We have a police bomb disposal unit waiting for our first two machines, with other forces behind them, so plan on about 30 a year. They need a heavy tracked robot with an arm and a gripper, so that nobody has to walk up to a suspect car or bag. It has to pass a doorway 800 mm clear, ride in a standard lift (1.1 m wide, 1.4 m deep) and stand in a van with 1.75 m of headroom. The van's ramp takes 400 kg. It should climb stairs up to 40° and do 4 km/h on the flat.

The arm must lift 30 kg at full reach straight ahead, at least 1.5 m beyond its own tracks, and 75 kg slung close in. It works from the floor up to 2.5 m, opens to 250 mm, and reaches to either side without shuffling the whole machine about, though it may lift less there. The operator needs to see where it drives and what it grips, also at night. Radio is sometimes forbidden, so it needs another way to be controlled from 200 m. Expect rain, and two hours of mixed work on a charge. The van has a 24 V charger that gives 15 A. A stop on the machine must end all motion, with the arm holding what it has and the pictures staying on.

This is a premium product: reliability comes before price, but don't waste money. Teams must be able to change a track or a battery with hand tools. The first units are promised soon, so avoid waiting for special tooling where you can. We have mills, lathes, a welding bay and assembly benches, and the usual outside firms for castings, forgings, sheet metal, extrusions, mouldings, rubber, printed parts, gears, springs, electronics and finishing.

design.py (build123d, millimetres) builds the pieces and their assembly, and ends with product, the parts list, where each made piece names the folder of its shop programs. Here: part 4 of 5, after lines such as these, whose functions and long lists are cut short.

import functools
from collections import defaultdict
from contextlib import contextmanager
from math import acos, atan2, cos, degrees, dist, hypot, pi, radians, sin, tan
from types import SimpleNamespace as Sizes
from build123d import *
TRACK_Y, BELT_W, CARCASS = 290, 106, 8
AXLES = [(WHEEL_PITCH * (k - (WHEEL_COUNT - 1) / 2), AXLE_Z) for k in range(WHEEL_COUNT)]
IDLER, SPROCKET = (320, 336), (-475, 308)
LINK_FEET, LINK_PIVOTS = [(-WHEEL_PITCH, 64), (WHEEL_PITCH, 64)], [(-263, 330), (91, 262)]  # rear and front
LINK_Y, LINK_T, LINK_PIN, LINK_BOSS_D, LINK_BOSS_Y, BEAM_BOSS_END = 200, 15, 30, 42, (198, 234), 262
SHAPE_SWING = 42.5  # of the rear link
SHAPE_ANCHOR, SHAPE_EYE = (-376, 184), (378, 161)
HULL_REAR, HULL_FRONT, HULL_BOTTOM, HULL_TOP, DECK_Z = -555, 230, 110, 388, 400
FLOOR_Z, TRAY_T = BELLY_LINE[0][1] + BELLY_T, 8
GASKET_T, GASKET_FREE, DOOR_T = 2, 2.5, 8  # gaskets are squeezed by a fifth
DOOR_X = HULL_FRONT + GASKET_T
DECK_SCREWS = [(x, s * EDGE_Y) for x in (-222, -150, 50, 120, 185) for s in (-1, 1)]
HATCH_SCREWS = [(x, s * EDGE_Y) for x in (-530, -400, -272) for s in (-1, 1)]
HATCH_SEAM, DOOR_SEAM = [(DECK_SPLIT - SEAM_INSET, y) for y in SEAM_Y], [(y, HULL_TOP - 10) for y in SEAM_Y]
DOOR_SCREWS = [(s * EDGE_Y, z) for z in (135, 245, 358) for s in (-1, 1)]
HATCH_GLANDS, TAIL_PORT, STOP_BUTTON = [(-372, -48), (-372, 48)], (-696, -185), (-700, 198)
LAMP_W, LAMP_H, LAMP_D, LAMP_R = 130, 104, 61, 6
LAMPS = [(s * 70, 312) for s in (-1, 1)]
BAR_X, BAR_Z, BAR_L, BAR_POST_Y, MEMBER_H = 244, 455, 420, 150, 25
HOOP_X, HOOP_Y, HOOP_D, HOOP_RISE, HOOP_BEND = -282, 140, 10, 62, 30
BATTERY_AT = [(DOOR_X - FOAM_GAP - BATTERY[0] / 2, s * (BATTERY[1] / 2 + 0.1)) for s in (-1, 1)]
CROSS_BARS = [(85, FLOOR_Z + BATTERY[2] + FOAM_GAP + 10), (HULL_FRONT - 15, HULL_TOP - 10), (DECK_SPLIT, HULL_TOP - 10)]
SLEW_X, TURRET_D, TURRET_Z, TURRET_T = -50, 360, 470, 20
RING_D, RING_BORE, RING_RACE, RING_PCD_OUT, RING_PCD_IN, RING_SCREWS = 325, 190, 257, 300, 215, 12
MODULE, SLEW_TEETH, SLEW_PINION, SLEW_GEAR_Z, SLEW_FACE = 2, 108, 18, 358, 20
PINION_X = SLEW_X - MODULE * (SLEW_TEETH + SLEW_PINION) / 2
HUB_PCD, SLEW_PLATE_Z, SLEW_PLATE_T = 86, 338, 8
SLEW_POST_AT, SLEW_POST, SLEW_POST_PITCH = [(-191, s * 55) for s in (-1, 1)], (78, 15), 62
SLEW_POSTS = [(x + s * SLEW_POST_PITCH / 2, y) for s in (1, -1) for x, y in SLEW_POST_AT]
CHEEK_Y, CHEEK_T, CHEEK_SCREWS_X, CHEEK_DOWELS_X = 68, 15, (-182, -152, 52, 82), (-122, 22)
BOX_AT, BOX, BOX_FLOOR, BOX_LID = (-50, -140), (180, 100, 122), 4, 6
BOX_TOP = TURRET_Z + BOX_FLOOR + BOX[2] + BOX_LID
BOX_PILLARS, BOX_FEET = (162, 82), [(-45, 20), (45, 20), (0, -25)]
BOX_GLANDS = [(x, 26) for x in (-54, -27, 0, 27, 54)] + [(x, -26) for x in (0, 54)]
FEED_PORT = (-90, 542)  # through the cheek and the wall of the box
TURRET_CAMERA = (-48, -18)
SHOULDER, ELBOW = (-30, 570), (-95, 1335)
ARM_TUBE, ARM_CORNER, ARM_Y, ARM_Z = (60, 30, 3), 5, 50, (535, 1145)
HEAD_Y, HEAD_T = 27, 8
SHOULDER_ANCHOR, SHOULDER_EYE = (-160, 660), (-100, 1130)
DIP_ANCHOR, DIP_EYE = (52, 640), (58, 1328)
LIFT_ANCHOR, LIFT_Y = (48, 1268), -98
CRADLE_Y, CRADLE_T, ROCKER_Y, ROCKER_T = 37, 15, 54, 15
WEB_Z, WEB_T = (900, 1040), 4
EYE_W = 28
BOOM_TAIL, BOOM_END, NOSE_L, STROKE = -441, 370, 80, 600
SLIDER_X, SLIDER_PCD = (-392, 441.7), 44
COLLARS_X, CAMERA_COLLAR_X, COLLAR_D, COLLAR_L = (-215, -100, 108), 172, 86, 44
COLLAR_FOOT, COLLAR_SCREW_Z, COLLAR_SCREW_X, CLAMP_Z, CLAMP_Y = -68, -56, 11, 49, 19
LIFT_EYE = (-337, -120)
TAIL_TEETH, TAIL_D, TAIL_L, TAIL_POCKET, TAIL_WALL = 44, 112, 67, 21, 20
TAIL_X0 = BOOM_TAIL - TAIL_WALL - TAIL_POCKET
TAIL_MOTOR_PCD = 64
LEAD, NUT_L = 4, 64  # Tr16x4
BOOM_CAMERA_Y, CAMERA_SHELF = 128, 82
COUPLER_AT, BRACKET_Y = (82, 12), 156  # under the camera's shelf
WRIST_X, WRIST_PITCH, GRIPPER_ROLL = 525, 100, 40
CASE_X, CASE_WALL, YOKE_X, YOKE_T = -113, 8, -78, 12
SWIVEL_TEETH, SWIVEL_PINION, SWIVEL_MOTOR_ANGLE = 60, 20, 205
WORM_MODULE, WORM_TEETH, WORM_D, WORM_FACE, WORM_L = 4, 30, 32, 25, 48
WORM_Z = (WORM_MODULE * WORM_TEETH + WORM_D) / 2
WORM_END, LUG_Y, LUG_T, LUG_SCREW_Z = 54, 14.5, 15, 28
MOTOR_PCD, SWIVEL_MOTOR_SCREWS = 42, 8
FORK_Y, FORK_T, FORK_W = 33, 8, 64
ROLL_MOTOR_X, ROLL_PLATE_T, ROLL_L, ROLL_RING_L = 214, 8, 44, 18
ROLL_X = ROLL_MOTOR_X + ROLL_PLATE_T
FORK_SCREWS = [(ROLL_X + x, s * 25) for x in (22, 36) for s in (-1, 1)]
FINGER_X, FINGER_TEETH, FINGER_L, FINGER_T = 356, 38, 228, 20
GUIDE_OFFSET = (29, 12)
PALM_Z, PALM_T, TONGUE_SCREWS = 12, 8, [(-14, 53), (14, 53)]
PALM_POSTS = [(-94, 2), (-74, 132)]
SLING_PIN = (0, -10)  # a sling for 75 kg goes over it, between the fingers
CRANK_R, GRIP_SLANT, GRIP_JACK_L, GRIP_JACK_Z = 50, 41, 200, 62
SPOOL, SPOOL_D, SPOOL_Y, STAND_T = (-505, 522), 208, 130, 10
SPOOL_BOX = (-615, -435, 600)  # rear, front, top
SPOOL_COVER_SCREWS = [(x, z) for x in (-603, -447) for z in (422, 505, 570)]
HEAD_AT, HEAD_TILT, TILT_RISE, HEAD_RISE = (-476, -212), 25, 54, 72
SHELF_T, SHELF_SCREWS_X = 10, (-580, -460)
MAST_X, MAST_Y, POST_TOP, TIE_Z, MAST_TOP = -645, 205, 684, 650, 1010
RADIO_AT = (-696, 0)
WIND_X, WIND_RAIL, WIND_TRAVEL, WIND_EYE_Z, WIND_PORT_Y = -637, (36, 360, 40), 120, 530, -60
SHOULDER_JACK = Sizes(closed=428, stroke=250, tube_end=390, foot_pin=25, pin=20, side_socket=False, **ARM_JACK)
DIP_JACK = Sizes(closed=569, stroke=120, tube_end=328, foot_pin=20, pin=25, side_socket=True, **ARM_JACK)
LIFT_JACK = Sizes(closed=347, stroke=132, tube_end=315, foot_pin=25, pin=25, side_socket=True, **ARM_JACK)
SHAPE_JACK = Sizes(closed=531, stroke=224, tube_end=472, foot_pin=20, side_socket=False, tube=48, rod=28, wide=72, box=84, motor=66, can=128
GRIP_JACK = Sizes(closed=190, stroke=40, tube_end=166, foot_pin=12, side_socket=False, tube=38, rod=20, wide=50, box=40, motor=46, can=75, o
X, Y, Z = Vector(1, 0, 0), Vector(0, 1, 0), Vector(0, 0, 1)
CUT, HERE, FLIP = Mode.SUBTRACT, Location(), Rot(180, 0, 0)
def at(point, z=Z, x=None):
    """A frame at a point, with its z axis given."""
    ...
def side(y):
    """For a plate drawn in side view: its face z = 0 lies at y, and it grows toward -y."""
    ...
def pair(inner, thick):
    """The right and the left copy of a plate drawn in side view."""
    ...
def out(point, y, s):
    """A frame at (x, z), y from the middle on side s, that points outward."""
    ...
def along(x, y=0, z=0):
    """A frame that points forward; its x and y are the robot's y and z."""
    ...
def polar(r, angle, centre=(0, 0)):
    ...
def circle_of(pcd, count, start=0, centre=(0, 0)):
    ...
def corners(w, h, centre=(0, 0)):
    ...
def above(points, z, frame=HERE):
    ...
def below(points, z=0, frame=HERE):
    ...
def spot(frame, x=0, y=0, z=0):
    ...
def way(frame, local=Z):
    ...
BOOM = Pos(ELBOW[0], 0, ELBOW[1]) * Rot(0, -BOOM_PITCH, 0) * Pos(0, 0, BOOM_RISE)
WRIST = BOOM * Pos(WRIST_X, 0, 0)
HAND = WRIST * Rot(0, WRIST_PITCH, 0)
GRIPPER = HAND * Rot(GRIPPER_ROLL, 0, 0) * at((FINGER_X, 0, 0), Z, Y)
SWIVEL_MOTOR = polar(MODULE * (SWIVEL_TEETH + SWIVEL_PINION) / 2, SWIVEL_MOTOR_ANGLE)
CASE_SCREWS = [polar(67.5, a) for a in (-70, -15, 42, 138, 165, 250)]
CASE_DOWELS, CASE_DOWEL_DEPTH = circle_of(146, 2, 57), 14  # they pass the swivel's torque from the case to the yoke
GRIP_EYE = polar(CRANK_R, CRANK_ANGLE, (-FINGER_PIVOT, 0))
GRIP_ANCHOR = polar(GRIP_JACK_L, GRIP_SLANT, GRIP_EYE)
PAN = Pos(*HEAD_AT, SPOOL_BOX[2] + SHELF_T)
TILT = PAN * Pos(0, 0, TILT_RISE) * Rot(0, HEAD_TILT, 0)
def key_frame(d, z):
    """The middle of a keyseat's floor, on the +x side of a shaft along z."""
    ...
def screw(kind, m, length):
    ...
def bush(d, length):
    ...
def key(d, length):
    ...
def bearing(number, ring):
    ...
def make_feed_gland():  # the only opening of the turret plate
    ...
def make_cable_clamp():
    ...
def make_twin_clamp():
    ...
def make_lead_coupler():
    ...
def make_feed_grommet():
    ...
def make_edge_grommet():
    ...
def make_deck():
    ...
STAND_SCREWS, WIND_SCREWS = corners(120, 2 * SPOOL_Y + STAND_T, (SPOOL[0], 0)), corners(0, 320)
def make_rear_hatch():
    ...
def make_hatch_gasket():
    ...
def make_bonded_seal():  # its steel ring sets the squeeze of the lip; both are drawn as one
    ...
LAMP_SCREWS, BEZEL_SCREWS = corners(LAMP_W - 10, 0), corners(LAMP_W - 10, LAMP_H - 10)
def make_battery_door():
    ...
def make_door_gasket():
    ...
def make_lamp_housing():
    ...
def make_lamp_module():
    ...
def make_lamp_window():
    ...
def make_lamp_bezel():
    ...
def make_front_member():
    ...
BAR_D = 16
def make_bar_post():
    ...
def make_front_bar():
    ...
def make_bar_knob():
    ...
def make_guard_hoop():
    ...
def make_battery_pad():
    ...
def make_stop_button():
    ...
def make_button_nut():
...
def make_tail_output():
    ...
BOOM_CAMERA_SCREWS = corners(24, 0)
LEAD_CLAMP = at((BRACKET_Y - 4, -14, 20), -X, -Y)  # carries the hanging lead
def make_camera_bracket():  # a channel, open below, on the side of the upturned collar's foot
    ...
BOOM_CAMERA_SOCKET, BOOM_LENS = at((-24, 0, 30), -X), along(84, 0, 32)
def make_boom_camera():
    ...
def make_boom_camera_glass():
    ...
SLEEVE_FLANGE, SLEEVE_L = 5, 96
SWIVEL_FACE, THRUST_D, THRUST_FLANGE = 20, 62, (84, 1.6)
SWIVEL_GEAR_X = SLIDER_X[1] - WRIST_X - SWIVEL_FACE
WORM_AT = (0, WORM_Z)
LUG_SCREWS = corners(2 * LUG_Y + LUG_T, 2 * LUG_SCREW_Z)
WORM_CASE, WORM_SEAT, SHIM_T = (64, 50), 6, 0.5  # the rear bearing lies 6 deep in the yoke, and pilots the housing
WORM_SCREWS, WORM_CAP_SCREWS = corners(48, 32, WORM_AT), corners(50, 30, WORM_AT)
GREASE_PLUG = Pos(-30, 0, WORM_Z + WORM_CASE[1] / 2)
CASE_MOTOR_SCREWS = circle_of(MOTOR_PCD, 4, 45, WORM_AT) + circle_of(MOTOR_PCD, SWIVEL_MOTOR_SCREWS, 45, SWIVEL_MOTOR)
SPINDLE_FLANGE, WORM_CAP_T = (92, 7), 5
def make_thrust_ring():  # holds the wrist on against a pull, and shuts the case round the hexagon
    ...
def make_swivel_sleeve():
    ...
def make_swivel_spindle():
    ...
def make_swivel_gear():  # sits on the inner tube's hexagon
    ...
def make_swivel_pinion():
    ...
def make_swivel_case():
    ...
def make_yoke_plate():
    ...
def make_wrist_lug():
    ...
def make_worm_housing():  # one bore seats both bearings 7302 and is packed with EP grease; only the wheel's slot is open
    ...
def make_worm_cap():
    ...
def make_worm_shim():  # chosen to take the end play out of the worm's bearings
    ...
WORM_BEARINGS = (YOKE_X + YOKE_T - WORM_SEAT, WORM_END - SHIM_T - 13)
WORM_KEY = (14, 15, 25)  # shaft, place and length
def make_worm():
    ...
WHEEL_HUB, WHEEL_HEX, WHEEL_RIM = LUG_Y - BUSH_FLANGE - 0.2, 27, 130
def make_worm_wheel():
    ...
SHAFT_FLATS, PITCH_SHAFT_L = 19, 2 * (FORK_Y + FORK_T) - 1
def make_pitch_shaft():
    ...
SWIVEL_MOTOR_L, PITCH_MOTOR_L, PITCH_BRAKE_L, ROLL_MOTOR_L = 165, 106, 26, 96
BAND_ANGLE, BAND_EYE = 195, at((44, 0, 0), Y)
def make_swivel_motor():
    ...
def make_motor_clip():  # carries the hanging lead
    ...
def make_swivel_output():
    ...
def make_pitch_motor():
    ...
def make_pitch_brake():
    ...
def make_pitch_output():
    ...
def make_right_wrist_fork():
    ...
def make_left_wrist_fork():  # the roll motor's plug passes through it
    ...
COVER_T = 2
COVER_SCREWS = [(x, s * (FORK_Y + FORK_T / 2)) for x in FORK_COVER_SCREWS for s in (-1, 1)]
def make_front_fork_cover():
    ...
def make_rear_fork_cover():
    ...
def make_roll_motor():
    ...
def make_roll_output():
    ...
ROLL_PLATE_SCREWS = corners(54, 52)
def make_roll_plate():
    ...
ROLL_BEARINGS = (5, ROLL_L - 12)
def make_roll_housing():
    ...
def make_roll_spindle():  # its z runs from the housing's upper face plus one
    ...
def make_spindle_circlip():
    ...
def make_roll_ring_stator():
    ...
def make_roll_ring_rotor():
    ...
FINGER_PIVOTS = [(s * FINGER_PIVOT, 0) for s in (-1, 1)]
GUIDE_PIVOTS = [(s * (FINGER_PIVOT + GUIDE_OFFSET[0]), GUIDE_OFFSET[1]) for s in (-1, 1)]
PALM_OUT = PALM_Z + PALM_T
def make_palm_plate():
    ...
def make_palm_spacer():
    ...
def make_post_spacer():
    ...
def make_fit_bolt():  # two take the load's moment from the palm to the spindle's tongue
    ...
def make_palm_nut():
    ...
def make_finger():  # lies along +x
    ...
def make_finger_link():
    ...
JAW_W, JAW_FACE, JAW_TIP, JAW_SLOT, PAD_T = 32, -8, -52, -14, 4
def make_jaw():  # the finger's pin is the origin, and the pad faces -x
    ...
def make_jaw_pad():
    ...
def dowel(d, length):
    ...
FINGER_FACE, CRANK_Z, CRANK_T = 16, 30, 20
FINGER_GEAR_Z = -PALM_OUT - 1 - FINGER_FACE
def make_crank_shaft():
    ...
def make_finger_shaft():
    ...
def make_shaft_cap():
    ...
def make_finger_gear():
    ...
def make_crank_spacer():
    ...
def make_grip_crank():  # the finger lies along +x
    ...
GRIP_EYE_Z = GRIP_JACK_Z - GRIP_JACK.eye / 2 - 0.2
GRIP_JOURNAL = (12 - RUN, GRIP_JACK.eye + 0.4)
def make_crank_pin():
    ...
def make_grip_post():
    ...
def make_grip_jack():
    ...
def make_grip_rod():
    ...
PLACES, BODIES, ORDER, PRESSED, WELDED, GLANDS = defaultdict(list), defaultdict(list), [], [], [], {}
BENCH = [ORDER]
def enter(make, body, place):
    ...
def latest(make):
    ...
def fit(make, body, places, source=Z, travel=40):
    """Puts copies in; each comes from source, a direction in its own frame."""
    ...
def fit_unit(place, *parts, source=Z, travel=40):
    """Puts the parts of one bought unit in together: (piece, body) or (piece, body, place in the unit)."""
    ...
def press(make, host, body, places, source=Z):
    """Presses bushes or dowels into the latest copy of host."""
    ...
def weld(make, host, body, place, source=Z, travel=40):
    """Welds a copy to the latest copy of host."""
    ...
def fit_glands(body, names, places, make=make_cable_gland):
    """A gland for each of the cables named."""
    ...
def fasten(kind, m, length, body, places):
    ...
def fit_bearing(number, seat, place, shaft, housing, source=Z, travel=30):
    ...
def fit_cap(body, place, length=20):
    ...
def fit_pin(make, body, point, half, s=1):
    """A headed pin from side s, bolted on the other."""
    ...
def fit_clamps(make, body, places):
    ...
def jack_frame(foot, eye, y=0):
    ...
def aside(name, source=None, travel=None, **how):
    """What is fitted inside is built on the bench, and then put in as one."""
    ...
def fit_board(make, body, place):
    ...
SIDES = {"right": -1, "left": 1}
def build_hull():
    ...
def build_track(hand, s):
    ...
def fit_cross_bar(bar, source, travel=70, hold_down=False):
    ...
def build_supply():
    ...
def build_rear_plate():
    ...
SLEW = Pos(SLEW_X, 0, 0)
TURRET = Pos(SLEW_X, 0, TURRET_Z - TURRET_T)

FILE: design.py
SLEW_MOTOR, SLIP_RING = Pos(PINION_X, 0, SLEW_PLATE_Z), Pos(SLEW_X, 0, SLEW_PLATE_Z + SLEW_PLATE_T)
ARM_BOX, LID = Pos(*BOX_AT, TURRET_Z), Pos(*BOX_AT, BOX_TOP)


def build_turret():
    mesh, plate_top = Rot(0, 0, 180 / SLEW_PINION), SLEW_PLATE_Z + SLEW_PLATE_T
    with aside("deck", Z, 150):
        fit(make_deck, "hull", Pos(0, 0, HULL_TOP))
        press(dowel(8, 24), make_deck, "hull", above(OUTER_DOWELS[:1], HULL_TOP, SLEW))
        press(make_diamond_pin, make_deck, "hull", SLEW * Pos(*OUTER_DOWELS[1], DECK_Z) * Rot(0, 0, RING_DOWEL_ANGLE))
        press(dowel(8, 60), make_deck, "hull", above(SLEW_POST_AT, SLEW_PLATE_Z), -Z)
        fit_unit(SLEW * Pos(0, 0, DECK_Z), (make_slewing_outer_ring, "hull"), (make_slewing_inner_ring, "turret"))
        fasten("Cap", 10, 45, "hull", above(circle_of(RING_PCD_OUT, RING_SCREWS), DECK_Z + RING_H - RING_STEP - 10.5, SLEW))
        with aside("turret", Z, 90):
            fit(make_turret_plate, "turret", TURRET)
            press(dowel(8, 28), make_turret_plate, "turret", above(CHEEK_DOWELS, 2, TURRET) + below(INNER_DOWELS[:1] + HUB_DOWELS, TURRET_T - 2, TURRET))
            press(make_diamond_pin, make_turret_plate, "turret", TURRET * Pos(INNER_DOWELS[1]) * Rot(0, 0, RING_DOWEL_ANGLE) * FLIP)
            for s, place in zip((-1, 1), pair(CHEEK_Y, CHEEK_T)):
                fit(make_shoulder_cheek, "turret", place, Y)
                press(make_edge_grommet, make_shoulder_cheek, "turret", out(FEED_PORT, CHEEK_Y, s) * FLIP)
                fasten("Bolt", 8, 16, "turret", place * CHEEK_MOUNT)
            fit_glands("turret", ["Turret feed"], [TURRET * Pos(0, 0, TURRET_T)], make_feed_gland)
            fasten("Cap", 8, 25, "turret", below(CHEEK_SCREWS, 8.5, TURRET))
            with aside("slew hub", -Z, 40):
                fit(make_slew_hub, "turret", TURRET * Pos(0, 0, -HUB_H - HUB_PILOT))
                press(dowel(8, 28), make_slew_hub, "turret", above(HUB_DOWELS, SLEW_GEAR_Z + SLEW_FACE / 2, SLEW), -Z)
            fasten("Cap", 8, 25, "turret", above(circle_of(HUB_PCD, 6), TURRET_T - 8.5, TURRET))
        fasten("Cap", 10, 30, "turret", above(circle_of(RING_PCD_IN, RING_SCREWS), TURRET_T - 10.5, TURRET))
        fit(make_slew_gear, "turret", SLEW * Pos(0, 0, SLEW_GEAR_Z), -Z)
        fasten("Cap", 8, 35, "turret", below(circle_of(HUB_PCD, 6), SLEW_GEAR_Z, SLEW))
        fit(make_slew_post, "hull", above(SLEW_POST_AT, plate_top), -Z, 55)
        with aside("slew drive", -Z, 130):
            fit(make_slew_plate, "hull", Pos(0, 0, SLEW_PLATE_Z))
            fit_unit(SLEW_MOTOR, (make_slew_motor, "hull"), (make_slew_output, "slew pinion", mesh), source=-Z, travel=50)
            fasten("Cap", 6, 20, "hull", above(SLEW_MOTOR_SCREWS, SLEW_PLATE_T, SLEW_MOTOR))
            pinion = Pos(PINION_X, 0, SLEW_GEAR_Z + SLEW_FACE + 2) * mesh * FLIP
            fit(make_slew_pinion, "slew pinion", pinion, -Z)
            fit(set_screw(5, 6), "slew pinion", pinion * at((-14, 0, SLEW_FACE + 2 + PINION_BOSS / 2), -X), travel=8)
            fit_unit(SLIP_RING, (make_slip_ring_stator, "hull"), (make_slip_ring_rotor, "turret"))
            fasten("Cap", 5, 16, "hull", below(SLIP_RING_SCREWS, SLEW_PLATE_Z, SLEW))
        fasten("Cap", 8, 60, "hull", below(SLEW_POSTS, SLEW_PLATE_Z))
    fasten("Cap", 6, 25, "hull", above(DECK_SCREWS, DECK_Z))
    fit_cross_bar(CROSS_BARS[2], -X)
    fit(make_turret_skirt, "turret", TURRET, travel=400)
    fasten("Button", 5, 12, "turret", [TURRET * frame * Pos(0, 0, SKIRT_PLAY + SKIRT_T) for frame in SKIRT_SCREWS])


def build_arm_box():
    with aside("arm box", Z, 60):
        fit(make_box_floor, "turret", ARM_BOX)
        fit(make_box_pillar, "turret", above(corners(*BOX_PILLARS), BOX_FLOOR, ARM_BOX))
        fasten("Sunk", 4, 12, "turret", below(corners(*BOX_PILLARS), 0, ARM_BOX))
    fasten("Button", 6, 12, "turret", above(BOX_FEET, BOX_FLOOR, ARM_BOX))
    fit_board(make_driver_board, "turret", ARM_BOX * Pos(0, 0, BOX_FLOOR))
    fit(make_box_gasket, "turret", ARM_BOX * Pos(0, 0, BOX_FLOOR), travel=130)
    with aside("box wall", Z, 130):
        wall = ARM_BOX * Pos(0, 0, BOX_FLOOR + GASKET_T)
        fit(make_box_wall, "turret", wall)
        press(make_feed_grommet, make_box_wall, "turret", wall * BOX_PORT)
    fit(make_box_gasket, "turret", LID * Pos(0, 0, -BOX_LID - GASKET_T), travel=20)
    with aside("box lid", Z, 40):
        fit(make_box_lid, "turret", LID * Pos(0, 0, -BOX_LID))
        fit_glands("turret", ("Shoulder", "Wrist", "Telescope", "Lift", "Dip", "Boom camera", "Turret camera"), above(BOX_GLANDS, 0, LID))
        fit_unit(LID * Pos(TURRET_CAMERA), (make_turret_camera, "turret"), (make_turret_camera_window, "turret", TURRET_WINDOW))
        fasten("Cap", 4, 12, "turret", below(corners(30, 0, TURRET_CAMERA), -BOX_LID, LID))
    fasten("Cap", 4, 16, "turret", above(corners(*BOX_PILLARS), 0, LID))


LIFT_POINT = spot(BOOM, LIFT_EYE[0], 0, LIFT_EYE[1])[::2]
JACKS = {"shoulder": (SHOULDER_ANCHOR, SHOULDER_EYE, 0), "dip": (DIP_ANCHOR, DIP_EYE, 0), "lift": (LIFT_ANCHOR, LIFT_POINT, LIFT_Y)}


def fit_jack(name, case, rod, source, travel):
    foot, eye, _ = JACKS[name]
    fit_unit(jack_frame(*JACKS[name]), (case, f"{name} jack"), (rod, f"{name} rod", Pos(0, 0, dist(foot, eye))), source=source, travel=travel)


def spacers(point):
    return [out(point, EYE_W / 2 + 0.2, s) for s in (-1, 1)]


def build_lower_arm():
    arm = "lower arm"
    with aside(arm, Z, 260):
        fit(make_shoulder_boss, arm, side(BOSS_Y) * Pos(SHOULDER))
        right, left = (Pos(SHOULDER[0], s * ARM_Y, SHOULDER[1]) for s in (-1, 1))
        fit(make_right_arm_tube, arm, right, -Y)
        fit(make_left_arm_tube, arm, left, Y)
        fit(make_head_plate, arm, pair(HEAD_Y, HEAD_T), Y, 110)
        fit(make_jack_lug, arm, pair(HEAD_Y, HEAD_T), X, 70)
        fit(make_arm_web, arm, at((SHOULDER[0] - ARM_TUBE[0] / 2, 0, sum(WEB_Z) / 2), -X))
        press(bush(25, 21.5), make_shoulder_boss, arm, [out(SHOULDER, BOSS_Y, s) for s in (-1, 1)])
        fit(make_tube_plug, arm, above(corners(0, 2 * ARM_Y, (SHOULDER[0], 0)), ARM_Z[1]), travel=15)
        fit_clamps(make_twin_clamp, arm, [tube * frame for tube, frame in zip((right, right, left), ARM_CLAMPS)])
    fit_pin(make_shoulder_pin, "turret", SHOULDER, CHEEK_Y + CHEEK_T, -1)
    fit_jack("shoulder", make_shoulder_jack, make_shoulder_rod, -X, 90)
    fit(make_anchor_spacer, "turret", spacers(SHOULDER_ANCHOR), -X, 70)
    fit_pin(make_shoulder_pin, "turret", SHOULDER_ANCHOR, CHEEK_Y + CHEEK_T)
    fit(make_eye_spacer, arm, spacers(SHOULDER_EYE), -X)
    fit_pin(make_jack_pin, arm, SHOULDER_EYE, HEAD_Y + HEAD_T)
    with aside("cradle", Z, 80):
        fit(make_boom_collar, "boom", [BOOM * along(x) for x in COLLARS_X])
        for s, make, place in zip((-1, 1), (make_right_cradle_plate, make_left_cradle_plate), pair(CRADLE_Y, CRADLE_T)):
            fit(make, "boom", BOOM * place, Z * -s)
            fasten("Sunk", 8, 30, "boom", [BOOM * out(point, CRADLE_OUT, s) for point in CRADLE_SCREWS])
            press(bush(25, 16.5), make, "boom", out(ELBOW, CRADLE_Y, s) * FLIP)
        fit(make_tail_spacer, "boom", side(CRADLE_Y) * Pos(*LIFT_POINT), -X)
        fit(make_tail_pin, "boom", side(CRADLE_OUT - 0.5) * Pos(*LIFT_POINT), travel=110)
        fit_cap("boom", out(LIFT_POINT, CRADLE_OUT, 1))
    with aside("rocker", X, 200):
        fit(make_rocker_bridge, "rocker", side(0) * Pos(DIP_EYE))
        for (hand, s), place in zip(SIDES.items(), pair(ROCKER_Y, ROCKER_T)):
            with aside(f"{hand} rocker plate", Y * s, 40):
                weld(make_rocker_plate, make_rocker_bridge, "rocker", place)
                if s < 0:
                    weld(make_rocker_stub, make_rocker_plate, "rocker", out(LIFT_ANCHOR, ROCKER_Y - 8, s))
        for n, s in enumerate((-1, 1), 1):
            fit(bush(25, 16.5), "rocker", out(ELBOW, ROCKER_Y, s) * FLIP, travel=28)
            PRESSED.append([latest(bush(25, 16.5)), f"Rocker plate-{n}", "press"])
    fit_pin(make_elbow_pin, arm, ELBOW, ROCKER_OUT + 0.2)
    fit_jack("dip", make_dip_jack, make_dip_rod, X, 130)
    fit(make_eye_spacer, arm, spacers(DIP_ANCHOR), X)
    fit_pin(make_jack_pin, arm, DIP_ANCHOR, HEAD_Y + HEAD_T)
    fit_pin(make_elbow_pin, "rocker", DIP_EYE, ROCKER_OUT + 0.2)
    fit(set_screw(5, 6), "rocker", [place * ROCKER_LOCK * Pos(0, 0, -4) for place in pair(ROCKER_Y, ROCKER_T)], travel=12)
    fit_jack("lift", make_lift_jack, make_lift_rod, -Y, 50)
    fit_cap("rocker", out(LIFT_ANCHOR, LIFT_IN + EYE_W + 0.4, -1))
    fit_cap("boom", out(LIFT_POINT, LIFT_IN + EYE_W + 0.4, -1))


TAIL = BOOM * along(TAIL_X0)
TAIL_MOTOR = TAIL * Pos(*TAIL_CENTRES[1], TAIL_BODY) * FLIP
CAMERA_COLLAR = BOOM * along(CAMERA_COLLAR_X) * Rot(0, 0, 180)
BOOM_CAMERA = BOOM * Pos(CAMERA_COLLAR_X, BOOM_CAMERA_Y, CAMERA_SHELF)
CAMERA_BRACKET = BOOM * Pos(CAMERA_COLLAR_X, 0, 0) * Rot(0, 0, 90)


def build_boom():
    tube, forward, mesh = BOOM * along(0), way(BOOM, X), 180 / TAIL_TEETH
    fit(make_boom_tube, "boom", tube, travel=600)
    fit(make_clamping_lever, "boom", [BOOM * out((x, CLAMP_Z), CLAMP_Y, -1) * Rot(0, 0, 158) for x in COLLARS_X], travel=45)
    with aside("boom camera", forward, 260):
        fit(make_camera_bracket, "boom", CAMERA_BRACKET)
        fit_unit(BOOM_CAMERA, (make_boom_camera, "boom"), (make_boom_camera_glass, "boom", BOOM_LENS))
        fasten("Cap", 5, 12, "boom", below(BOOM_CAMERA_SCREWS, -4, BOOM_CAMERA))
        fit(make_boom_collar, "boom", CAMERA_COLLAR, X)
        fasten("Button", 8, 16, "boom", [BOOM * out((CAMERA_COLLAR_X + s * COLLAR_SCREW_X, -COLLAR_SCREW_Z), CRADLE_Y + 4, 1) for s in (-1, 1)])
        fit_clamps(make_lead_coupler, "boom", below([COUPLER_AT], CAMERA_SHELF - 4, CAMERA_BRACKET))
        fit_clamps(make_cable_clamp, "boom", [CAMERA_BRACKET * LEAD_CLAMP])
    fasten("Cap", 8, 35, "boom", CAMERA_COLLAR * at((-CLAMP_Y, CLAMP_Z, 0), -X))
    with aside("inner tube", way(BOOM, -X), 900):
        fit_unit(tube, (make_lead_nut, "slider", Pos(0, 0, NUT_X)), (make_lead_screw, "lead screw", Pos(0, 0, BOOM_TAIL)))
        fit(make_guide_piston, "slider", tube * Pos(0, 0, SLIDER_X[0] - PISTON_L), travel=700)
        fit(make_inner_tube, "slider", tube, travel=660)
        fasten("Cap", 4, 55, "slider", below(SLIDER_SCREWS[::2], NUT_X + 4.5, tube))
    fit(make_nose_bush, "boom", tube * Pos(0, 0, BOOM_END - NOSE_L / 2), travel=120)
    with aside("tail case", way(BOOM, -X), 70):
        fit(make_tail_case, "boom", TAIL)
        fit_bearing("7001", make_tail_case, TAIL * Pos(0, 0, TAIL_BODY - 8), "lead screw", "boom", travel=40)
        fit(make_thrust_spacer, "lead screw", TAIL * Pos(0, 0, TAIL_POCKET + 8), -Z)
        fit_bearing("7001", make_tail_case, TAIL * Pos(0, 0, TAIL_POCKET), "lead screw", "boom", -Z)
        fit_unit(TAIL_MOTOR, (make_tail_motor, "boom"), (make_tail_motor_band, "boom"), (make_tail_output, "tail pinion", Rot(0, 0, -mesh)), source=-Z)
        fasten("Cap", 6, 25, "boom", below(circle_of(TAIL_MOTOR_PCD, 4, 45, TAIL_CENTRES[1]), TAIL_POCKET + 6.5, TAIL))
    for peg, x in zip((screw("Button", 6, 12), set_screw(6, 12)), TUBE_SCREWS_X):
        fit(peg, "boom", [tube * frame for frame in flats_at(x, NOSE_AF / 2)], travel=14)
    for body, centre, turn in zip(("lead screw", "tail pinion"), TAIL_CENTRES, (0, mesh)):
        gear = TAIL * Pos(*centre, TAIL_POCKET - TAIL_BOSS - TAIL_FACE) * Rot(0, 0, turn)
        if body == "lead screw":
            fit(key(12, 12), body, gear * key_frame(12, 7.3), travel=6)
        fit(make_tail_gear, body, gear, -Z)
        fit(make_gear_washer, body, gear * FLIP, travel=12)
        fasten("Button", 5, 12, body, gear * FLIP * Pos(0, 0, 1.5))
    fit(make_tail_cover, "boom", TAIL * Pos(0, 0, -TAIL_COVER_T), -Z)
    fasten("Sunk", 4, 16, "boom", below(TAIL_SCREWS, -TAIL_COVER_T, TAIL))


CASE, YOKE = WRIST * along(CASE_X), WRIST * along(YOKE_X)
WORM_TURN = ((90 + WRIST_PITCH) * WORM_TEETH + 180) % 360
WORM = WRIST * at((CASE_X, 0, WORM_Z), X, -Z) * Rot(0, 0, -WORM_TURN)
ROLL, ROLL_MOTOR = HAND * along(ROLL_X), HAND * along(ROLL_MOTOR_X)

def build_wrist():
    mesh = Rot(0, 0, SWIVEL_MOTOR_ANGLE * (1 + SWIVEL_TEETH / SWIVEL_PINION) + 180 + 180 / SWIVEL_PINION)
    with aside("swivel case", way(BOOM, X), 200):
        fit(make_swivel_case, "wrist", CASE)
        press(dowel(8, 24), make_swivel_case, "wrist", above(CASE_DOWELS, -CASE_DOWEL_DEPTH, YOKE))
        with aside("swivel motor", way(CASE, -Z), 40):
            fit_unit(CASE * Pos(SWIVEL_MOTOR), (make_swivel_motor, "wrist"), (make_swivel_output, "swivel pinion", mesh))
            fit(make_motor_clip, "wrist", CASE * Pos(*SWIVEL_MOTOR, 82 - SWIVEL_MOTOR_L) * Rot(0, 0, BAND_ANGLE), travel=140)
        fit_unit(CASE * Pos(WORM_AT), (make_pitch_motor, "wrist"), (make_pitch_brake, "wrist"), (make_pitch_output, "worm", Rot(0, 0, -90 - WORM_TURN)), source=-Z)
        fasten("Sunk", 5, 16, "wrist", above(CASE_MOTOR_SCREWS, CASE_WALL, CASE))
        pinion = CASE * Pos(*SWIVEL_MOTOR, CASE_WALL + 1) * mesh
        fit(make_swivel_pinion, "swivel pinion", pinion)
        fit(make_gear_washer, "swivel pinion", pinion * Pos(0, 0, SWIVEL_FACE))
        fasten("Button", 5, 12, "swivel pinion", pinion * Pos(0, 0, SWIVEL_FACE + 1.5))
    fit(make_thrust_ring, "slider", WRIST * along(SWIVEL_GEAR_X - THRUST_FLANGE[1] - CASE_WALL))
    fit(make_swivel_gear, "slider", WRIST * along(SWIVEL_GEAR_X))
    fit(make_swivel_sleeve, "slider", BOOM * along(SLIDER_X[1] - SLEEVE_L), travel=110)
    fasten("Sunk", 4, 16, "slider", above(SLIDER_SCREWS, SLIDER_X[1] + SLEEVE_FLANGE, BOOM * along(0)))
    shaft = HAND * side(PITCH_SHAFT_L / 2)
    with aside("yoke", way(BOOM, X), 110):
        fit(make_yoke_plate, "wrist", YOKE)
        fit_bearing("7302", make_yoke_plate, WRIST * along(WORM_BEARINGS[0], *WORM_AT), "worm", "wrist", travel=15)
        fit(make_worm, "worm", WORM, travel=70)
        fit(key(*WORM_KEY[::2]), "worm", WORM * key_frame(*WORM_KEY[:2]), travel=8)
        fit(make_worm_housing, "wrist", WRIST, X, 130)
        fasten("Sunk", 8, 30, "wrist", below(WORM_SCREWS, 0, YOKE))
        fit_unit(WRIST * along(WORM_BEARINGS[1], *WORM_AT), (bearing("7302", "inner"), "worm"), (bearing("7302", "outer"), "wrist"))  # slides in its seat, as far as shim and cap push it
        fit(make_worm_shim, "wrist", WRIST * along(WORM_END - SHIM_T, *WORM_AT))
        fit(make_worm_cap, "wrist", WRIST * along(WORM_END))
        fasten("Sunk", 5, 16, "wrist", above(WORM_CAP_SCREWS, WORM_CAP_T, WRIST * along(WORM_END)))
        fit(set_screw(6, 4), "wrist", WRIST * GREASE_PLUG, travel=8)
        with aside("worm wheel", way(WRIST, -Z), 60):
            fit(make_pitch_shaft, "hand", shaft)
            fit(make_worm_wheel, "hand", HAND * side(WHEEL_HUB), travel=60)
            for (hand, s), place in zip(SIDES.items(), pair(LUG_Y, LUG_T)):
                with aside(f"{hand} lug", Y * s, 40):
                    fit(make_wrist_lug, "wrist", WRIST * place)
                    press(bush(25, 16.5), make_wrist_lug, "wrist", WRIST * out((0, 0), LUG_Y, s) * FLIP)
        fit(make_swivel_spindle, "wrist", YOKE * Pos(0, 0, -100), -Z)
        fasten("Sunk", 8, 25, "wrist", below(LUG_SCREWS, 0, YOKE))
    fasten("Sunk", 4, 20, "wrist", above(CASE_SCREWS, YOKE_T, YOKE))
    for s, make, place in zip((-1, 1), (make_right_wrist_fork, make_left_wrist_fork), pair(FORK_Y, FORK_T)):
        fit(make, "hand", HAND * place, Z * -s)
        fit_cap("hand", HAND * out((0, 0), FORK_Y + FORK_T, s))
    with aside("roll drive", way(HAND, X), 170):
        fit(make_roll_housing, "hand", ROLL)
        fit_bearing("6005", make_roll_housing, ROLL * Pos(0, 0, ROLL_BEARINGS[1]), "gripper", "hand")
        fit_unit(ROLL * Pos(0, 0, ROLL_L), (make_roll_ring_stator, "hand"), (make_roll_ring_rotor, "gripper"))
        fasten("Cap", 3, 8, "hand", above(corners(0, 56), ROLL_L + 3, ROLL))
        fit(make_roll_spindle, "gripper", ROLL * Pos(0, 0, 1) * Rot(0, 0, GRIPPER_ROLL), travel=70)
        fit_bearing("6005", make_roll_housing, ROLL * Pos(0, 0, ROLL_BEARINGS[0]), "gripper", "hand", -Z)
        fit(make_spindle_circlip, "gripper", ROLL * Pos(0, 0, ROLL_BEARINGS[0] - 1.2), -Z, 10)
        with aside("roll motor", way(HAND, -X), 40):
            fit(make_roll_plate, "hand", ROLL_MOTOR)
            fit_unit(ROLL_MOTOR, (make_roll_motor, "hand"), (make_roll_output, "gripper", Rot(0, 0, GRIPPER_ROLL)), source=-Z, travel=45)
            fasten("Sunk", 5, 16, "hand", above(circle_of(MOTOR_PCD, 4, 45), ROLL_PLATE_T, ROLL_MOTOR))
        fasten("Cap", 4, 16, "hand", below(ROLL_PLATE_SCREWS, 0, ROLL_MOTOR))
    fasten("Cap", 6, 16, "hand", [HAND * out(point, FORK_Y + FORK_T, s) for point in FORK_SCREWS for s in (-1, 1)])
    for make, face in ((make_front_fork_cover, HAND), (make_rear_fork_cover, HAND * FLIP)):
        fit(make, "hand", face * Pos(0, 0, FORK_W / 2), travel=10)
        fasten("Button", 4, 8, "hand", above(COVER_SCREWS, FORK_W / 2 + COVER_T, face))


GRIP_FRAME = GRIPPER * at((*GRIP_ANCHOR, GRIP_JACK_Z), (*polar(-1, GRIP_SLANT), 0), (*polar(1, GRIP_SLANT - 90), 0))
FINGERS = {"first": -1, "second": 1}


def build_gripper():
    down = Rot(0, 0, -90)
    with aside("rear palm", way(GRIPPER, -Z), 30):
        fit(make_palm_plate, "gripper", GRIPPER * Pos(0, 0, -PALM_OUT))
        press(bush(20, 9.5), make_palm_plate, "gripper", above(FINGER_PIVOTS, -PALM_Z, GRIPPER))
        fit(dowel(8, 40), "gripper", above(GUIDE_PIVOTS + [SLING_PIN], -20, GRIPPER))
    for (name, s), pivot, guide in zip(FINGERS.items(), FINGER_PIVOTS, GUIDE_PIVOTS):
        shaft, jaw = GRIPPER * Pos(pivot) * down, GRIPPER * Pos(pivot[0], -FINGER_L) * Rot(0, 90 - 90 * s, 0)
        with aside(f"{name} finger", way(GRIPPER), 60):
            fit(make_crank_shaft if s < 0 else make_finger_shaft, f"{name} finger", shaft * Pos(0, 0, FINGER_GEAR_Z))
            fit(make_finger, f"{name} finger", shaft * Pos(0, 0, -FINGER_T / 2), travel=70)
            fit(make_jaw, f"{name} jaw", jaw, -Y)
            fit(dowel(8, 32), f"{name} jaw", jaw * Pos(0, 0, -JAW_W / 2))
            fit(make_finger_link, f"{name} finger link", GRIPPER * Pos(*guide, -FINGER_T / 2) * down, -X)
            fit(dowel(8, 32), f"{name} jaw", jaw * Pos(*GUIDE_OFFSET, -JAW_W / 2))
            fit(make_jaw_pad, f"{name} jaw", jaw * at((JAW_FACE, (JAW_SLOT + JAW_TIP) / 2, 0), -X))
    fit(make_palm_spacer, "gripper", above(PALM_POSTS, -PALM_Z, GRIPPER))
    fit(make_post_spacer, "gripper", above([GRIP_ANCHOR], -PALM_Z, GRIPPER))
    with aside("front palm", way(GRIPPER), 50):
        fit(make_palm_plate, "gripper", GRIPPER * Pos(0, 0, PALM_Z))
        press(bush(20, 9.5), make_palm_plate, "gripper", below(FINGER_PIVOTS, PALM_Z, GRIPPER))
    fit(make_fit_bolt, "gripper", below(TONGUE_SCREWS, -PALM_OUT, GRIPPER), travel=57)
    fasten("Button", 8, 50, "gripper", below(PALM_POSTS, -PALM_OUT, GRIPPER))
    fit(make_palm_nut, "gripper", above(TONGUE_SCREWS + PALM_POSTS, PALM_OUT, GRIPPER), travel=14)
    for name, pivot, turn, top in zip(FINGERS, FINGER_PIVOTS, (-90, 0), (CRANK_Z + CRANK_T, PALM_OUT + 0.3)):
        shaft, body = GRIPPER * Pos(pivot) * down, f"{name} finger"
        fit(make_finger_gear, body, shaft * Pos(0, 0, FINGER_GEAR_Z) * Rot(0, 0, turn), -Z)
        if name == "first":
            fit(make_crank_spacer, body, shaft * Pos(0, 0, PALM_OUT + 0.3))
            with aside("crank", way(GRIPPER), 40):
                fit(make_grip_crank, body, shaft * Pos(0, 0, CRANK_Z))
                fit(make_crank_pin, body, above([GRIP_EYE], CRANK_Z + 0.5, GRIPPER))
                fasten("Bolt", 6, 10, body, below([GRIP_EYE], CRANK_Z, GRIPPER))
        for end in (shaft * Pos(0, 0, FINGER_GEAR_Z) * FLIP, shaft * Pos(0, 0, top)):
            fit(make_shaft_cap, body, end, travel=10)
            fasten("Button", 8, 12, body, end * Pos(0, 0, 2))
    fit(make_grip_post, "gripper", above([GRIP_ANCHOR], 0.5 - PALM_OUT, GRIPPER), travel=45)
    fit(make_shaft_cap, "gripper", below([GRIP_ANCHOR], -PALM_OUT, GRIPPER), travel=10)
    fasten("Button", 8, 12, "gripper", below([GRIP_ANCHOR], -PALM_OUT - 2, GRIPPER))
    fit_unit(GRIP_FRAME, (make_grip_jack, "grip jack"), (make_grip_rod, "grip rod", Pos(0, 0, GRIP_JACK_L)), source=Y)
    for body, point in (("gripper", GRIP_ANCHOR), ("first finger", GRIP_EYE)):
        fasten("Bolt", 6, 10, body, above([point], GRIP_EYE_Z + GRIP_JOURNAL[1], GRIPPER))


ZOOM, RADIO = TILT * Pos(0, 0, HEAD_RISE), Pos(*RADIO_AT, DECK_Z)
AERIALS = [Pos(MAST_X, s * MAST_Y, POST_TOP) for s in (-1, 1)]
SPOOL_DRIVE, FIBRE_JOINT = side(-SPOOL_Y - STAND_T), out(SPOOL, SPOOL_Y + STAND_T, 1)
WIND = Pos(WIND_X, 0, DECK_Z)


def build_rear_deck():
    underside = HULL_TOP + GASKET_T
    fit(make_hatch_gasket, "hull", Pos(0, 0, HULL_TOP), -X, 20)
    with aside("rear deck", Z, 60):
        fit(make_rear_hatch, "hull", Pos(0, 0, underside))
        press(make_edge_grommet, make_rear_hatch, "hull", Pos(*TAIL_PORT, DECK_Z))
        fit(make_guard_hoop, "hull", Pos(HOOP_X, 0, DECK_Z))
        fit(make_stop_button, "hull", Pos(*STOP_BUTTON, DECK_Z) * Rot(0, 0, 90))
        fit(make_button_nut, "hull", below([STOP_BUTTON], underside))
        fit_glands("hull", ("Spool", "Camera head"), above(HATCH_GLANDS, DECK_Z))
        with aside("spool", Z, 60):
            fit(make_reel_core, "spool", side(0) * Pos(SPOOL))
            for (hand, s), make in zip(SIDES.items(), (make_reel_shaft, make_reel_stub)):
                with aside(f"{hand} reel end", Y * s, 30):
                    fit(make_reel_flange, "spool", out(SPOOL, REEL_Y - REEL_T, s))
                    weld(make, make_reel_flange, "spool", out(SPOOL, STUB_Y, s), -Z, 60)
            BENCH[-1].append({"put": [enter(make_fibre_winding, "spool", side(0) * Pos(SPOOL))], "in_place": "wound"})
            for (hand, s), make, place in zip(SIDES.items(), (make_drive_stand, make_idle_stand), pair(SPOOL_Y, STAND_T)):
                with aside(f"{hand} stand", Y * s, 50):
                    fit(make, "hull", place)
                    press(bush(REEL_JOURNAL, 11.5), make, "hull", out(SPOOL, SPOOL_Y, s) * FLIP)
            fit(key(12, 20), "spool", out(SPOOL, STUB_Y, -1) * key_frame(12, STUB_L + 16), travel=8)
        fit_unit(SPOOL_DRIVE * Pos(SPOOL), (make_spool_motor, "hull"), (make_spool_output, "spool"))
        fasten("Cap", 5, 45, "hull", above(SPOOL_MOTOR_SCREWS, 36, SPOOL_DRIVE * Pos(SPOOL)))
        fit(make_bonded_seal, "hull", below(STAND_SCREWS, underside), travel=10)
        fasten("Cap", 6, 20, "hull", below(STAND_SCREWS, underside - 1))
        fit_unit(FIBRE_JOINT, (make_fibre_joint, "hull"), (make_fibre_joint_rotor, "spool"))
        fasten("Cap", 5, 12, "hull", above(corners(44, 0), 4, FIBRE_JOINT))
        fit_unit(WIND, (make_level_wind_rail, "hull"), (make_fairlead, "fairlead"))
        fasten("Cap", 6, 20, "hull", below(WIND_SCREWS, underside - DECK_Z, WIND))
        fit(make_radio, "hull", RADIO, -X, 90)
        fasten("Cap", 6, 20, "hull", below(corners(0, 100, RADIO_AT), underside))
        with aside("mast frame", Z, 60):
            fit(make_mast_tie, "hull", side(0) * Pos(MAST_X, TIE_Z))
            for s in (-1, 1):
                fit(make_mast_post, "hull", Pos(MAST_X, s * MAST_Y, DECK_Z) * Rot(0, 0, -90 * s), -X)
                fasten("Cap", 6, 40, "hull", out((MAST_X, TIE_Z), MAST_Y + 16, s))
        fasten("Bolt", 12, 30, "hull", below(corners(0, 2 * MAST_Y, (MAST_X, 0)), underside))
    fasten("Cap", 6, 25, "hull", above(HATCH_SCREWS, DECK_Z))
    fit(screw("Cap", 6, 20), "hull", above(HATCH_SEAM, DECK_Z), travel=100)
    fit(make_spool_cover, "hull", SPOOL_DRIVE, travel=60)
    fasten("Button", 5, 60, "hull", above(SPOOL_COVER_SCREWS, SPOOL_COVER_H, SPOOL_DRIVE))
    fit(make_mount_screw, "hull", [SPOOL_DRIVE * frame for frame in SPOOL_COVER_MOUNT], travel=14)
    with aside("camera head", Z, 40):
        fit(make_head_shelf, "hull", Pos(0, 0, SPOOL_BOX[2]))
        fit_unit(PAN, (make_head_base, "hull"), (make_head_body, "camera pan"), (make_head_axle, "camera tilt", PAN.inverse() * TILT))
        fasten("Sunk", 5, 16, "hull", below(HEAD_SCREWS, -SHELF_T, PAN))
    fasten("Cap", 6, 20, "hull", above([(x, -SPOOL_Y - STAND_T / 2) for x in SHELF_SCREWS_X], SPOOL_BOX[2] + SHELF_T))
    with aside("zoom camera", way(TILT), 100):
        fit(make_head_bracket, "camera tilt", TILT * Rot(0, 0, 90))
        fit_unit(ZOOM, (make_zoom_camera, "camera tilt"), (make_zoom_glass, "camera tilt", SPOT_LAMP), (make_zoom_glass, "camera tilt", ZOOM_LENS))
        fasten("Button", 5, 12, "camera tilt", below(ZOOM_SCREWS, -BRACKET_T, ZOOM))
    for s in (-1, 1):
        fasten("Cap", 4, 12, "camera tilt", above(corners(28, 0), BRACKET_T, TILT * out((0, 0), TILT_Y, s)))
    fit_unit(AERIALS[0], (make_video_mast, "hull"), (make_radome, "hull", Pos(0, 0, MAST_TOP - POST_TOP + RADOME_BASE)))
    fit(make_microphone, "hull", Pos(MAST_X, -MAST_Y, MICROPHONE_Z), X, 32)
    fit(make_whip_aerial, "hull", AERIALS[1])


DOOR_FACE = along(DOOR_X + DOOR_T)


def build_front():
    fit(make_door_gasket, "hull", along(HULL_FRONT), travel=70)
    with aside("door", X, 70):
        fit(make_battery_door, "hull", along(DOOR_X))
        fit(make_battery_pad, "hull", below([(y, FLOOR_Z + 70) for _, y in BATTERY_AT], 0, along(DOOR_X)), travel=10)
        for lamp in above(LAMPS, 0, DOOR_FACE):
            fit(make_lamp_housing, "hull", lamp)
            fasten("Sunk", 5, 16, "hull", below(LAMP_SCREWS, -DOOR_T, lamp))
            fit(make_lamp_module, "hull", lamp)
            fit(make_lamp_window, "hull", lamp * Pos(0, 0, LAMP_D))
            fit(make_lamp_bezel, "hull", lamp * Pos(0, 0, LAMP_D + 3))
            fasten("Cap", 4, 12, "hull", above(BEZEL_SCREWS, LAMP_D + 6, lamp))
    fasten("Cap", 6, 20, "hull", above(DOOR_SCREWS + DOOR_SEAM, 0, DOOR_FACE))
    member = Pos(BAR_X, 0, DECK_Z)
    fit(make_front_member, "hull", member)
    fasten("Cap", 8, 35, "hull", above(corners(0, 2 * BAR_POST_Y + 50), MEMBER_H, member))
    fit(make_bar_post, "hull", above(corners(0, 2 * BAR_POST_Y), MEMBER_H, member))
    fit(make_front_bar, "hull", at((BAR_X, -BAR_L / 2, BAR_Z), Y, Z), X)
    fasten("Cap", 6, 45, "hull", above(corners(0, 2 * BAR_POST_Y, (BAR_X, 0)), BAR_Z + BAR_D / 2 - 4))
    fit(make_bar_knob, "hull", [out((BAR_X, BAR_Z), BAR_L / 2, s) for s in (-1, 1)], travel=15)


build_hull()
build_supply()
for track in SIDES.items():
    build_track(*track)
for build in (build_rear_plate, build_turret, build_lower_arm, build_arm_box, build_boom, build_wrist, build_gripper, build_rear_deck, build_front):
    build()

# ---------------------------------------------------------------- joints and drives
JOINTS, LOOPS, COUPLES, DRIVES = [], [], [], []


def joint(name, on, moves, frame, span=None, kind="hinge"):
    """A joint about or along the frame's z axis."""
    JOINTS.append({"name": name, "type": kind, "on": on, "moves": moves, "at": spot(frame), "axis": way(frame)} | ({"range": list(span)} if span else {}))


def pivot(point, y=0):
    return at((point[0], y, point[1]), Y)


def loop(a, b, frame):
    LOOPS.append({"between": [a, b], "at": spot(frame), "axis": way(frame)})


def drive(name, fixed, moving, rated, peak, speed, brake=True):  # a self-locking worm or screw counts as a brake
    DRIVES.append({"joint": name, "by": [fixed, moving], "rated": rated, "peak": peak, "speed": speed, "brake": brake})


def gear_couple(follows, leads, ratio, *between, **more):
    COUPLES.append({"follows": follows, "drive": leads, "ratio": ratio, "between": list(between), **more})


def jack_joints(name, on, pushes, frame, length, jack):
    """A screw jack swings on its foot pin, and its rod's eye closes the loop."""
    pin = Rot(-90, 0, 0)
    joint(f"{name} jack", on, f"{name} jack", frame * pin)
    joint(f"{name} rod", f"{name} jack", f"{name} rod", frame, (round(jack.closed - length, 1), round(jack.closed + jack.stroke - length, 1)), "slide")
    loop(f"{name} rod", pushes, frame * Pos(0, 0, length) * pin)


for n, (hand, s) in enumerate(SIDES.items(), 1):
    track, link_y = f"{hand} track", s * (LINK_Y + LINK_T / 2)
    joint(track, "hull", f"{hand} sprocket", pivot(SPROCKET, s * TRACK_Y))
    drive(track, f"Traction motor-{n}", f"Traction output-{n}", 60, 200, 900)
    # Drawn right in, the wheels lie 215 further back and the nose rises at 45 degrees. The belt's path stays within 1.5 mm of its length.
    joint(f"{track} shape", "hull", f"{hand} rear link", pivot(LINK_PIVOTS[0], link_y), (0, SHAPE_SWING))
    joint(f"{hand} beam", f"{hand} rear link", f"{hand} beam", pivot(LINK_FEET[0], s * BEAM_BOSS_END))
    joint(f"{hand} front link", "hull", f"{hand} front link", pivot(LINK_PIVOTS[1], link_y))
    loop(f"{hand} front link", f"{hand} beam", pivot(LINK_FEET[1], s * BEAM_BOSS_END))
    jack_joints(f"{hand} shape", "hull", f"{hand} beam", jack_frame(SHAPE_ANCHOR, SHAPE_EYE, s * TRACK_Y), dist(SHAPE_ANCHOR, SHAPE_EYE), SHAPE_JACK)
    drive(f"{track} shape", f"Shape jack-{n}", f"Shape rod-{n}", 1080, 1350, 1.9)  # 4 kN on its shortest lever of 270
    for k, point in enumerate(AXLES + [IDLER], 1):
        wheel = f"{hand} wheel {k}" if point in AXLES else f"{hand} idler"
        joint(wheel, f"{hand} beam" if point in AXLES else "hull", wheel, pivot(point, s * TRACK_Y))
        COUPLES.append({"follows": wheel, "drive": track, "between": [BODIES[wheel][1], f"Sprocket-{n}"], "belt": f"Track belt-{n}"})

joint("slew", "hull", "turret", TURRET)
joint("slew pinion", "hull", "slew pinion", SLEW_MOTOR)
gear_couple("slew pinion", "slew", -SLEW_TEETH / SLEW_PINION, "Slew pinion-1", "Slew gear-1")
drive("slew", "Slew motor-1", "Slew output-1", 250, 400, 12)  # the clutch holds 600 N m at the turret

joint("shoulder", "turret", "lower arm", pivot(SHOULDER), (-20, 80))
joint("boom dip", "lower arm", "rocker", pivot(ELBOW), (0, 55))
joint("boom lift", "rocker", "boom", pivot(ELBOW) * FLIP, (0, 65))
# Each rating is the jack's 15 kN on its shortest lever: 98, 67 and 65 mm. Dip and lift have their end switches within 2 mm of these ranges.
for name, axis, on, pushes, jack, rated in (("shoulder", "shoulder", "turret", "lower arm", SHOULDER_JACK, 1470),
                                            ("dip", "boom dip", "lower arm", "rocker", DIP_JACK, 1000), ("lift", "boom lift", "rocker", "boom", LIFT_JACK, 970)):
    jack_joints(name, on, pushes, jack_frame(*JACKS[name]), dist(*JACKS[name][:2]), jack)
    drive(axis, f"{name.capitalize()} jack-1", f"{name.capitalize()} rod-1", rated, 1.25 * rated, 5)

joint("telescope", "boom", "slider", BOOM * along(BOOM_END), (0, STROKE), "slide")
joint("lead screw", "boom", "lead screw", TAIL * Pos(0, 0, TAIL_POCKET))
joint("tail pinion", "boom", "tail pinion", TAIL_MOTOR * FLIP)
gear_couple("lead screw", "telescope", -360 / LEAD, "Lead screw-1", "Lead nut-1", unit=True)
gear_couple("tail pinion", "lead screw", -1, "Tail gear-2", "Tail gear-1")
drive("telescope", "Tail motor-1", "Tail output-1", 1500, 2500, 40)

joint("wrist swivel", "slider", "wrist", YOKE, (-90, 90))
joint("swivel pinion", "wrist", "swivel pinion", CASE * Pos(SWIVEL_MOTOR))
gear_couple("swivel pinion", "wrist swivel", SWIVEL_TEETH / SWIVEL_PINION, "Swivel pinion-1", "Swivel gear-1")
drive("wrist swivel", "Swivel motor-1", "Swivel output-1", 240, 300, 15)

joint("wrist pitch", "wrist", "hand", WRIST * pivot((0, 0)), (-100 - WRIST_PITCH, 100 - WRIST_PITCH))
joint("worm", "wrist", "worm", WRIST * along(0, *WORM_AT))
gear_couple("worm", "wrist pitch", -WORM_TEETH, "Worm-1", "Worm wheel-1")
drive("wrist pitch", "Pitch motor-1", "Pitch output-1", 235, 300, 11)  # the worm passes 40% at a friction of 0.17, and 55% with fresh grease

joint("gripper roll", "hand", "gripper", ROLL)
drive("gripper roll", "Roll motor-1", "Roll output-1", 30, 45, 48)

for name, axis, point, guide in zip(FINGERS, ("grip", "second finger"), FINGER_PIVOTS, GUIDE_PIVOTS):
    joint(axis, "gripper", f"{name} finger", GRIPPER * Pos(point) * FLIP, (-6.5, 33) if axis == "grip" else None)
    joint(f"{name} jaw", f"{name} finger", f"{name} jaw", GRIPPER * Pos(point[0], -FINGER_L))
    joint(f"{name} finger link", "gripper", f"{name} finger link", GRIPPER * Pos(guide))
    loop(f"{name} finger link", f"{name} jaw", GRIPPER * Pos(guide[0], guide[1] - FINGER_L))
gear_couple("second finger", "grip", -1, "Finger gear-2", "Finger gear-1")
jack_joints("grip", "gripper", "first finger", GRIP_FRAME, GRIP_JACK_L, GRIP_JACK)
drive("grip", "Grip jack-1", "Grip rod-1", 244, 260, 3.4)  # about 500 N at each pad

joint("camera pan", "hull", "camera pan", PAN, (-170, 170))
joint("camera tilt", "camera pan", "camera tilt", TILT * pivot((0, 0)), (-45, 15))
drive("camera pan", "Head base-1", "Head body-1", 6, 10, 40)
drive("camera tilt", "Head body-1", "Head axle-1", 6, 10, 40)
joint("spool", "hull", "spool", pivot(SPOOL))
drive("spool", "Spool motor-1", "Spool output-1", 3, 6, 1080, brake=False)  # 1.4 m/s on the bare core; the tracks run at 1.2
joint("level wind", "hull", "fairlead", WIND * pivot((0, WIND_RAIL[2])), (-WIND_TRAVEL, WIND_TRAVEL), "slide")
drive("level wind", "Level wind rail-1", "Fairlead-1", 100, 150, 40)


def joined(how, first, *others):
    return [[other, first, how] for other in others]


ARM_TUBES = [(1, "Right arm tube-1"), (2, "Left arm tube-1")]
# Screws go in with thread-locking sealant. Deck, link pivots, jack posts, drive housings, lamp housings and lamp windows are bedded in flange sealant; neither is drawn
# Bushes, seals, plugs and grommets are sold oversize for their press fits, and drawn at the size of their holes
JOINS = [  # all welds are TIG fillets
    *joined("weld", "Belly-1", "Right hull side-1", "Left hull side-1"),
    *joined("weld", "Rear hatch-1", "Guard hoop-1"),
    *joined("weld", "Reel core-1", "Reel flange-1", "Reel flange-2"),
    *WELDED,
    *(join for n, tube in ARM_TUBES for join in joined("weld", tube, "Shoulder boss-1", f"Head plate-{n}", f"Jack lug-{n}", "Arm web-1")),
    *([f"Tube plug-{n}", tube, "press"] for n, tube in ARM_TUBES),
    *PRESSED,
    *joined("press", "Worm-1", "Bearing 7302 inner-1", "Bearing 7302 inner-2"),
    *joined("press", "Roll spindle-1", "Bearing 6005 inner-1", "Bearing 6005 inner-2"),
    *([f"Track belt-{n}", f"Track cords-{n}", "overmould"] for n in (1, 2)),
    ["Motor clip-1", "Swivel motor-1", "clamp"],
    ["Microphone-1", "Video mast-1", "clamp"],
    *joined("glue", "Cross bar-2", "Battery pad-1", "Battery pad-2"),
    *joined("glue", "Battery door-1", "Battery pad-3", "Battery pad-4"),
    *([f"Side pad-{n}", f"{hand.capitalize()} hull side-1", "glue"] for n, hand in enumerate(SIDES, 1)),
    *([f"Shaft seal-{n}", f"Drive housing-{n}", "press"] for n in (1, 2)),
    *([f"Wheel tyre-{n}", f"Road wheel-{(n + 1) // 2}", "glue"] for n in range(1, len(PLACES["Wheel tyre"]) + 1)),
    *([f"Jaw pad-{n}", f"Jaw-{n}", "glue"] for n in (1, 2)),
    *([f"Dowel 8x32-{n}", f"Jaw-{(n + 1) // 2}", "press"] for n in (1, 2, 3, 4)),
    *(join for n in (1, 2) for join in joined("press", f"Palm plate-{n}", "Dowel 8x40-1", "Dowel 8x40-2", "Dowel 8x40-3")),
    *joined("linked", "Reel core-1", "Fibre winding-1"),
]
# These are screwed together and set true first, and the holes of their dowels or fit bolts are then reamed through both
REAMED_TOGETHER = [["Deck", "Slew plate"], ["Turret plate", "Shoulder cheek"], ["Swivel case", "Yoke plate"],
                   ["Turret plate", "Slew hub"], ["Slew gear", "Slew hub"], ["Palm plate", "Roll spindle"]]

# ---------------------------------------------------------------- wiring
# Rails. Two batteries in series give 24 V, and the isolator lies in their minus lead. Each rail is fused ahead of its wire, in the fuse box or on a board.
#   VBAT    200 A fuse, 50 mm2: to the contactor.
#   VSW     VBAT behind the contactor. The stop button opens the coil's circuit, so it cuts every drive and drops the brakes.
#   VARM    20 A breaker from VSW: over the main board and the slip ring to the arm's driver board, where it is called VDRIVE.
#   VHULL   15 A breaker from VSW: to the hull's driver board, likewise.
#   VLINK   10 A breaker on each driver board: to the drives that have their own CAN drivers. Its cores, plugs and slip ring bear 10 A or more.
#   VAUX    5 A breaker ahead of the 200 A fuse: processor, radio, cameras, lamps, the camera head's electronics and the contactor's coil.
#   VMOVE   1.5 A resettable fuses on the main board, from VHULL, and on the driver boards, from VDRIVE: the cameras' pan and tilt drives.
#   VCAM    1.1 A resettable fuse on the main board, from VAUX: the arm's cameras, over the feeds' thin cores and a signal way of the slip ring.
#   CHARGE  20 A breaker: the charging socket, which works with the isolator off.
# Drives
#   Traction motors, 50 A each and 76 A on stairs, with their brakes and encoders: traction controller, by "Traction" and the two feedback cables.
#   Spool 4.7 A, slew 4.2 A and two shape jacks 4.2 A, with their sensors: bridges 1 to 4 of Driver board-1, a cable each. The turret's angle comes in at J9.
#   Shoulder 8.3 A, telescope 6.3 A, lift 8.3 A and dip 8.3 A, with their sensors: bridges 1 to 4 of Driver board-2, a cable each.
#   They hold without current. Each bridge reports its current: the processor cuts it off at 10 A, and keeps the arm under 18 A and the hull under 14 A.
#   Swivel 4.2 A, pitch 6.3 A, roll 2.1 A and grip 2.5 A have their own drivers, brakes and encoders: a chain of VLINK and CAN behind the hanging lead.
#   One wrist axis runs at a time, with the grip. The level wind, 0.5 A, hangs on the VLINK of the hull's board.
FEED = ["VDRIVE", "VDRIVE", "VAUX", "CANH", "CANL", "GND", "GND", "GND", "VIDEO1", "VIDEO2"]
BUS = ["VLINK", "GND", "CANH", "CANL"]

DRIVER_PLUGS = {
    "J1": FEED, "J2": BUS,
    **{f"J{n + 2}": [f"M{n}B", None, f"M{n}A", "+3V3", f"POS{n}", "GND"] for n in (1, 2, 3, 4)},
    "J7": ["VAUX", "GND", "VIDEO1", "VMOVE"], "J8": ["VAUX", "GND", "VIDEO2", "GND"],  # spare on the hull's board
    "J9": ["+3V3", "ANGLE", "GND"],  # the only plug with one row; spare on the arm's board
}
MAIN_PLUGS = {
    "J1": ["VAUX", "VARM", "GND", "VHULL", "GND", "GND"], "J2": ["VARM", "VARM", "VCAM"] + FEED[3:], "J3": ["VHULL", "VHULL", "VCAM"] + FEED[3:],
    "J4": ["STOP", "COIL"], "J5": ["STOP", "GND", "CANH", "CANL"], "J6": ["VAUX", "GND", "VIDEO3", "LAMP"], "J7": ["VAUX", "GND", "VIDEO4", "LAMP"],
    "J8": ["VAUX", "STOP"], "J9": ["VAUX", "GND", "CANH", "CANL", "VIDEO5", "VMOVE"], "J10": ["VAUX", "GND", "CANH", "CANL", "VIDEO", "GND"],
}
HEAVY_NETS = ("VDRIVE", "VLINK", "VARM", "VHULL", "VMOVE", "M1", "M2", "M3", "M4")
COLOURS = ["brown", "white", "blue", "black", "grey", "pink", "violet", "orange", "green", "yellow"]
MOTOR_CABLE, BUS_CABLE, FEED_CABLE = "2x1+3x0.34 robot cable", "2x1+2x0.34 robot cable, twisted pairs", "4x1.3+6x0.25 flex cable, twisted pairs"
SIGNAL_CABLE, CAMERA_CABLE, LINK_CABLE = "6x0.34 screened cable", "4x0.5 screened robot cable", "4x0.34 robot cable, twisted pairs"
CONDUIT, WIDE_CONDUIT = {"cover": "conduit 17"}, {"cover": "conduit 36"}
BOOT = {"cover": "shrink"}  # closes a conduit's mouth, and hangs it on the clamp
FREE_LENGTHS = {  # of each stretch between ends and holds
    "Battery link": [141], "Battery plus": [110, 325], "Fuse to contactor": [31], "Contactor to fuses": [31], "Controller plus": [109], "Battery minus": [110, 515, 325], "Controller minus": [150, 320],
    "Board feed": [26, 130, 90, 66, 215], "Charge plus": [420], "Charge minus": [155], "Contactor coil": [210], "Traction right A": [185], "Traction right B": [180], "Traction right feedback": [135],
    "Traction left A": [230], "Traction left B": [240], "Traction left feedback": [190], "Traction bus": [400], "Hull feed": [230], "Arm feed": [320],
    "Stop loop": [345, 210], "Slew": [265], "Turret angle": [310], "Shape jack right": [405, 135], "Lamp right": [550, 280], "Shape jack left": [435, 135], "Lamp left": [425, 280],
    "Spool": [260, 335], "Level wind": [350, 220], "Camera head": [270, 440], "Zoom camera": [145], "Radio": [355, 355], "Video aerial": [320], "Whip aerial": [320], "Microphone": [78, 430],
    "Fibre": [280], "Fibre tail": [155], "Turret feed": [240, 18], "Turret camera": [110, 89], "Shoulder": [104, 405], "Dip": [104, 455], "Lift": [104, 435, 395], "Telescope": [104, 420, 31.2, 660],
    "Boom camera": [110, 420, 280, 520], "Wrist": [104, 440, 280, 475], "Hanging lead": [168, 56, 1160, 60.5, 120], "Pitch": [155], "Roll": [435], "Roll ring": [140], "Grip": [215],
}
HARNESSES = []


def place_of(copy):
    name, _, n = copy.rpartition("-")
    return PLACES[name][int(n) - 1]
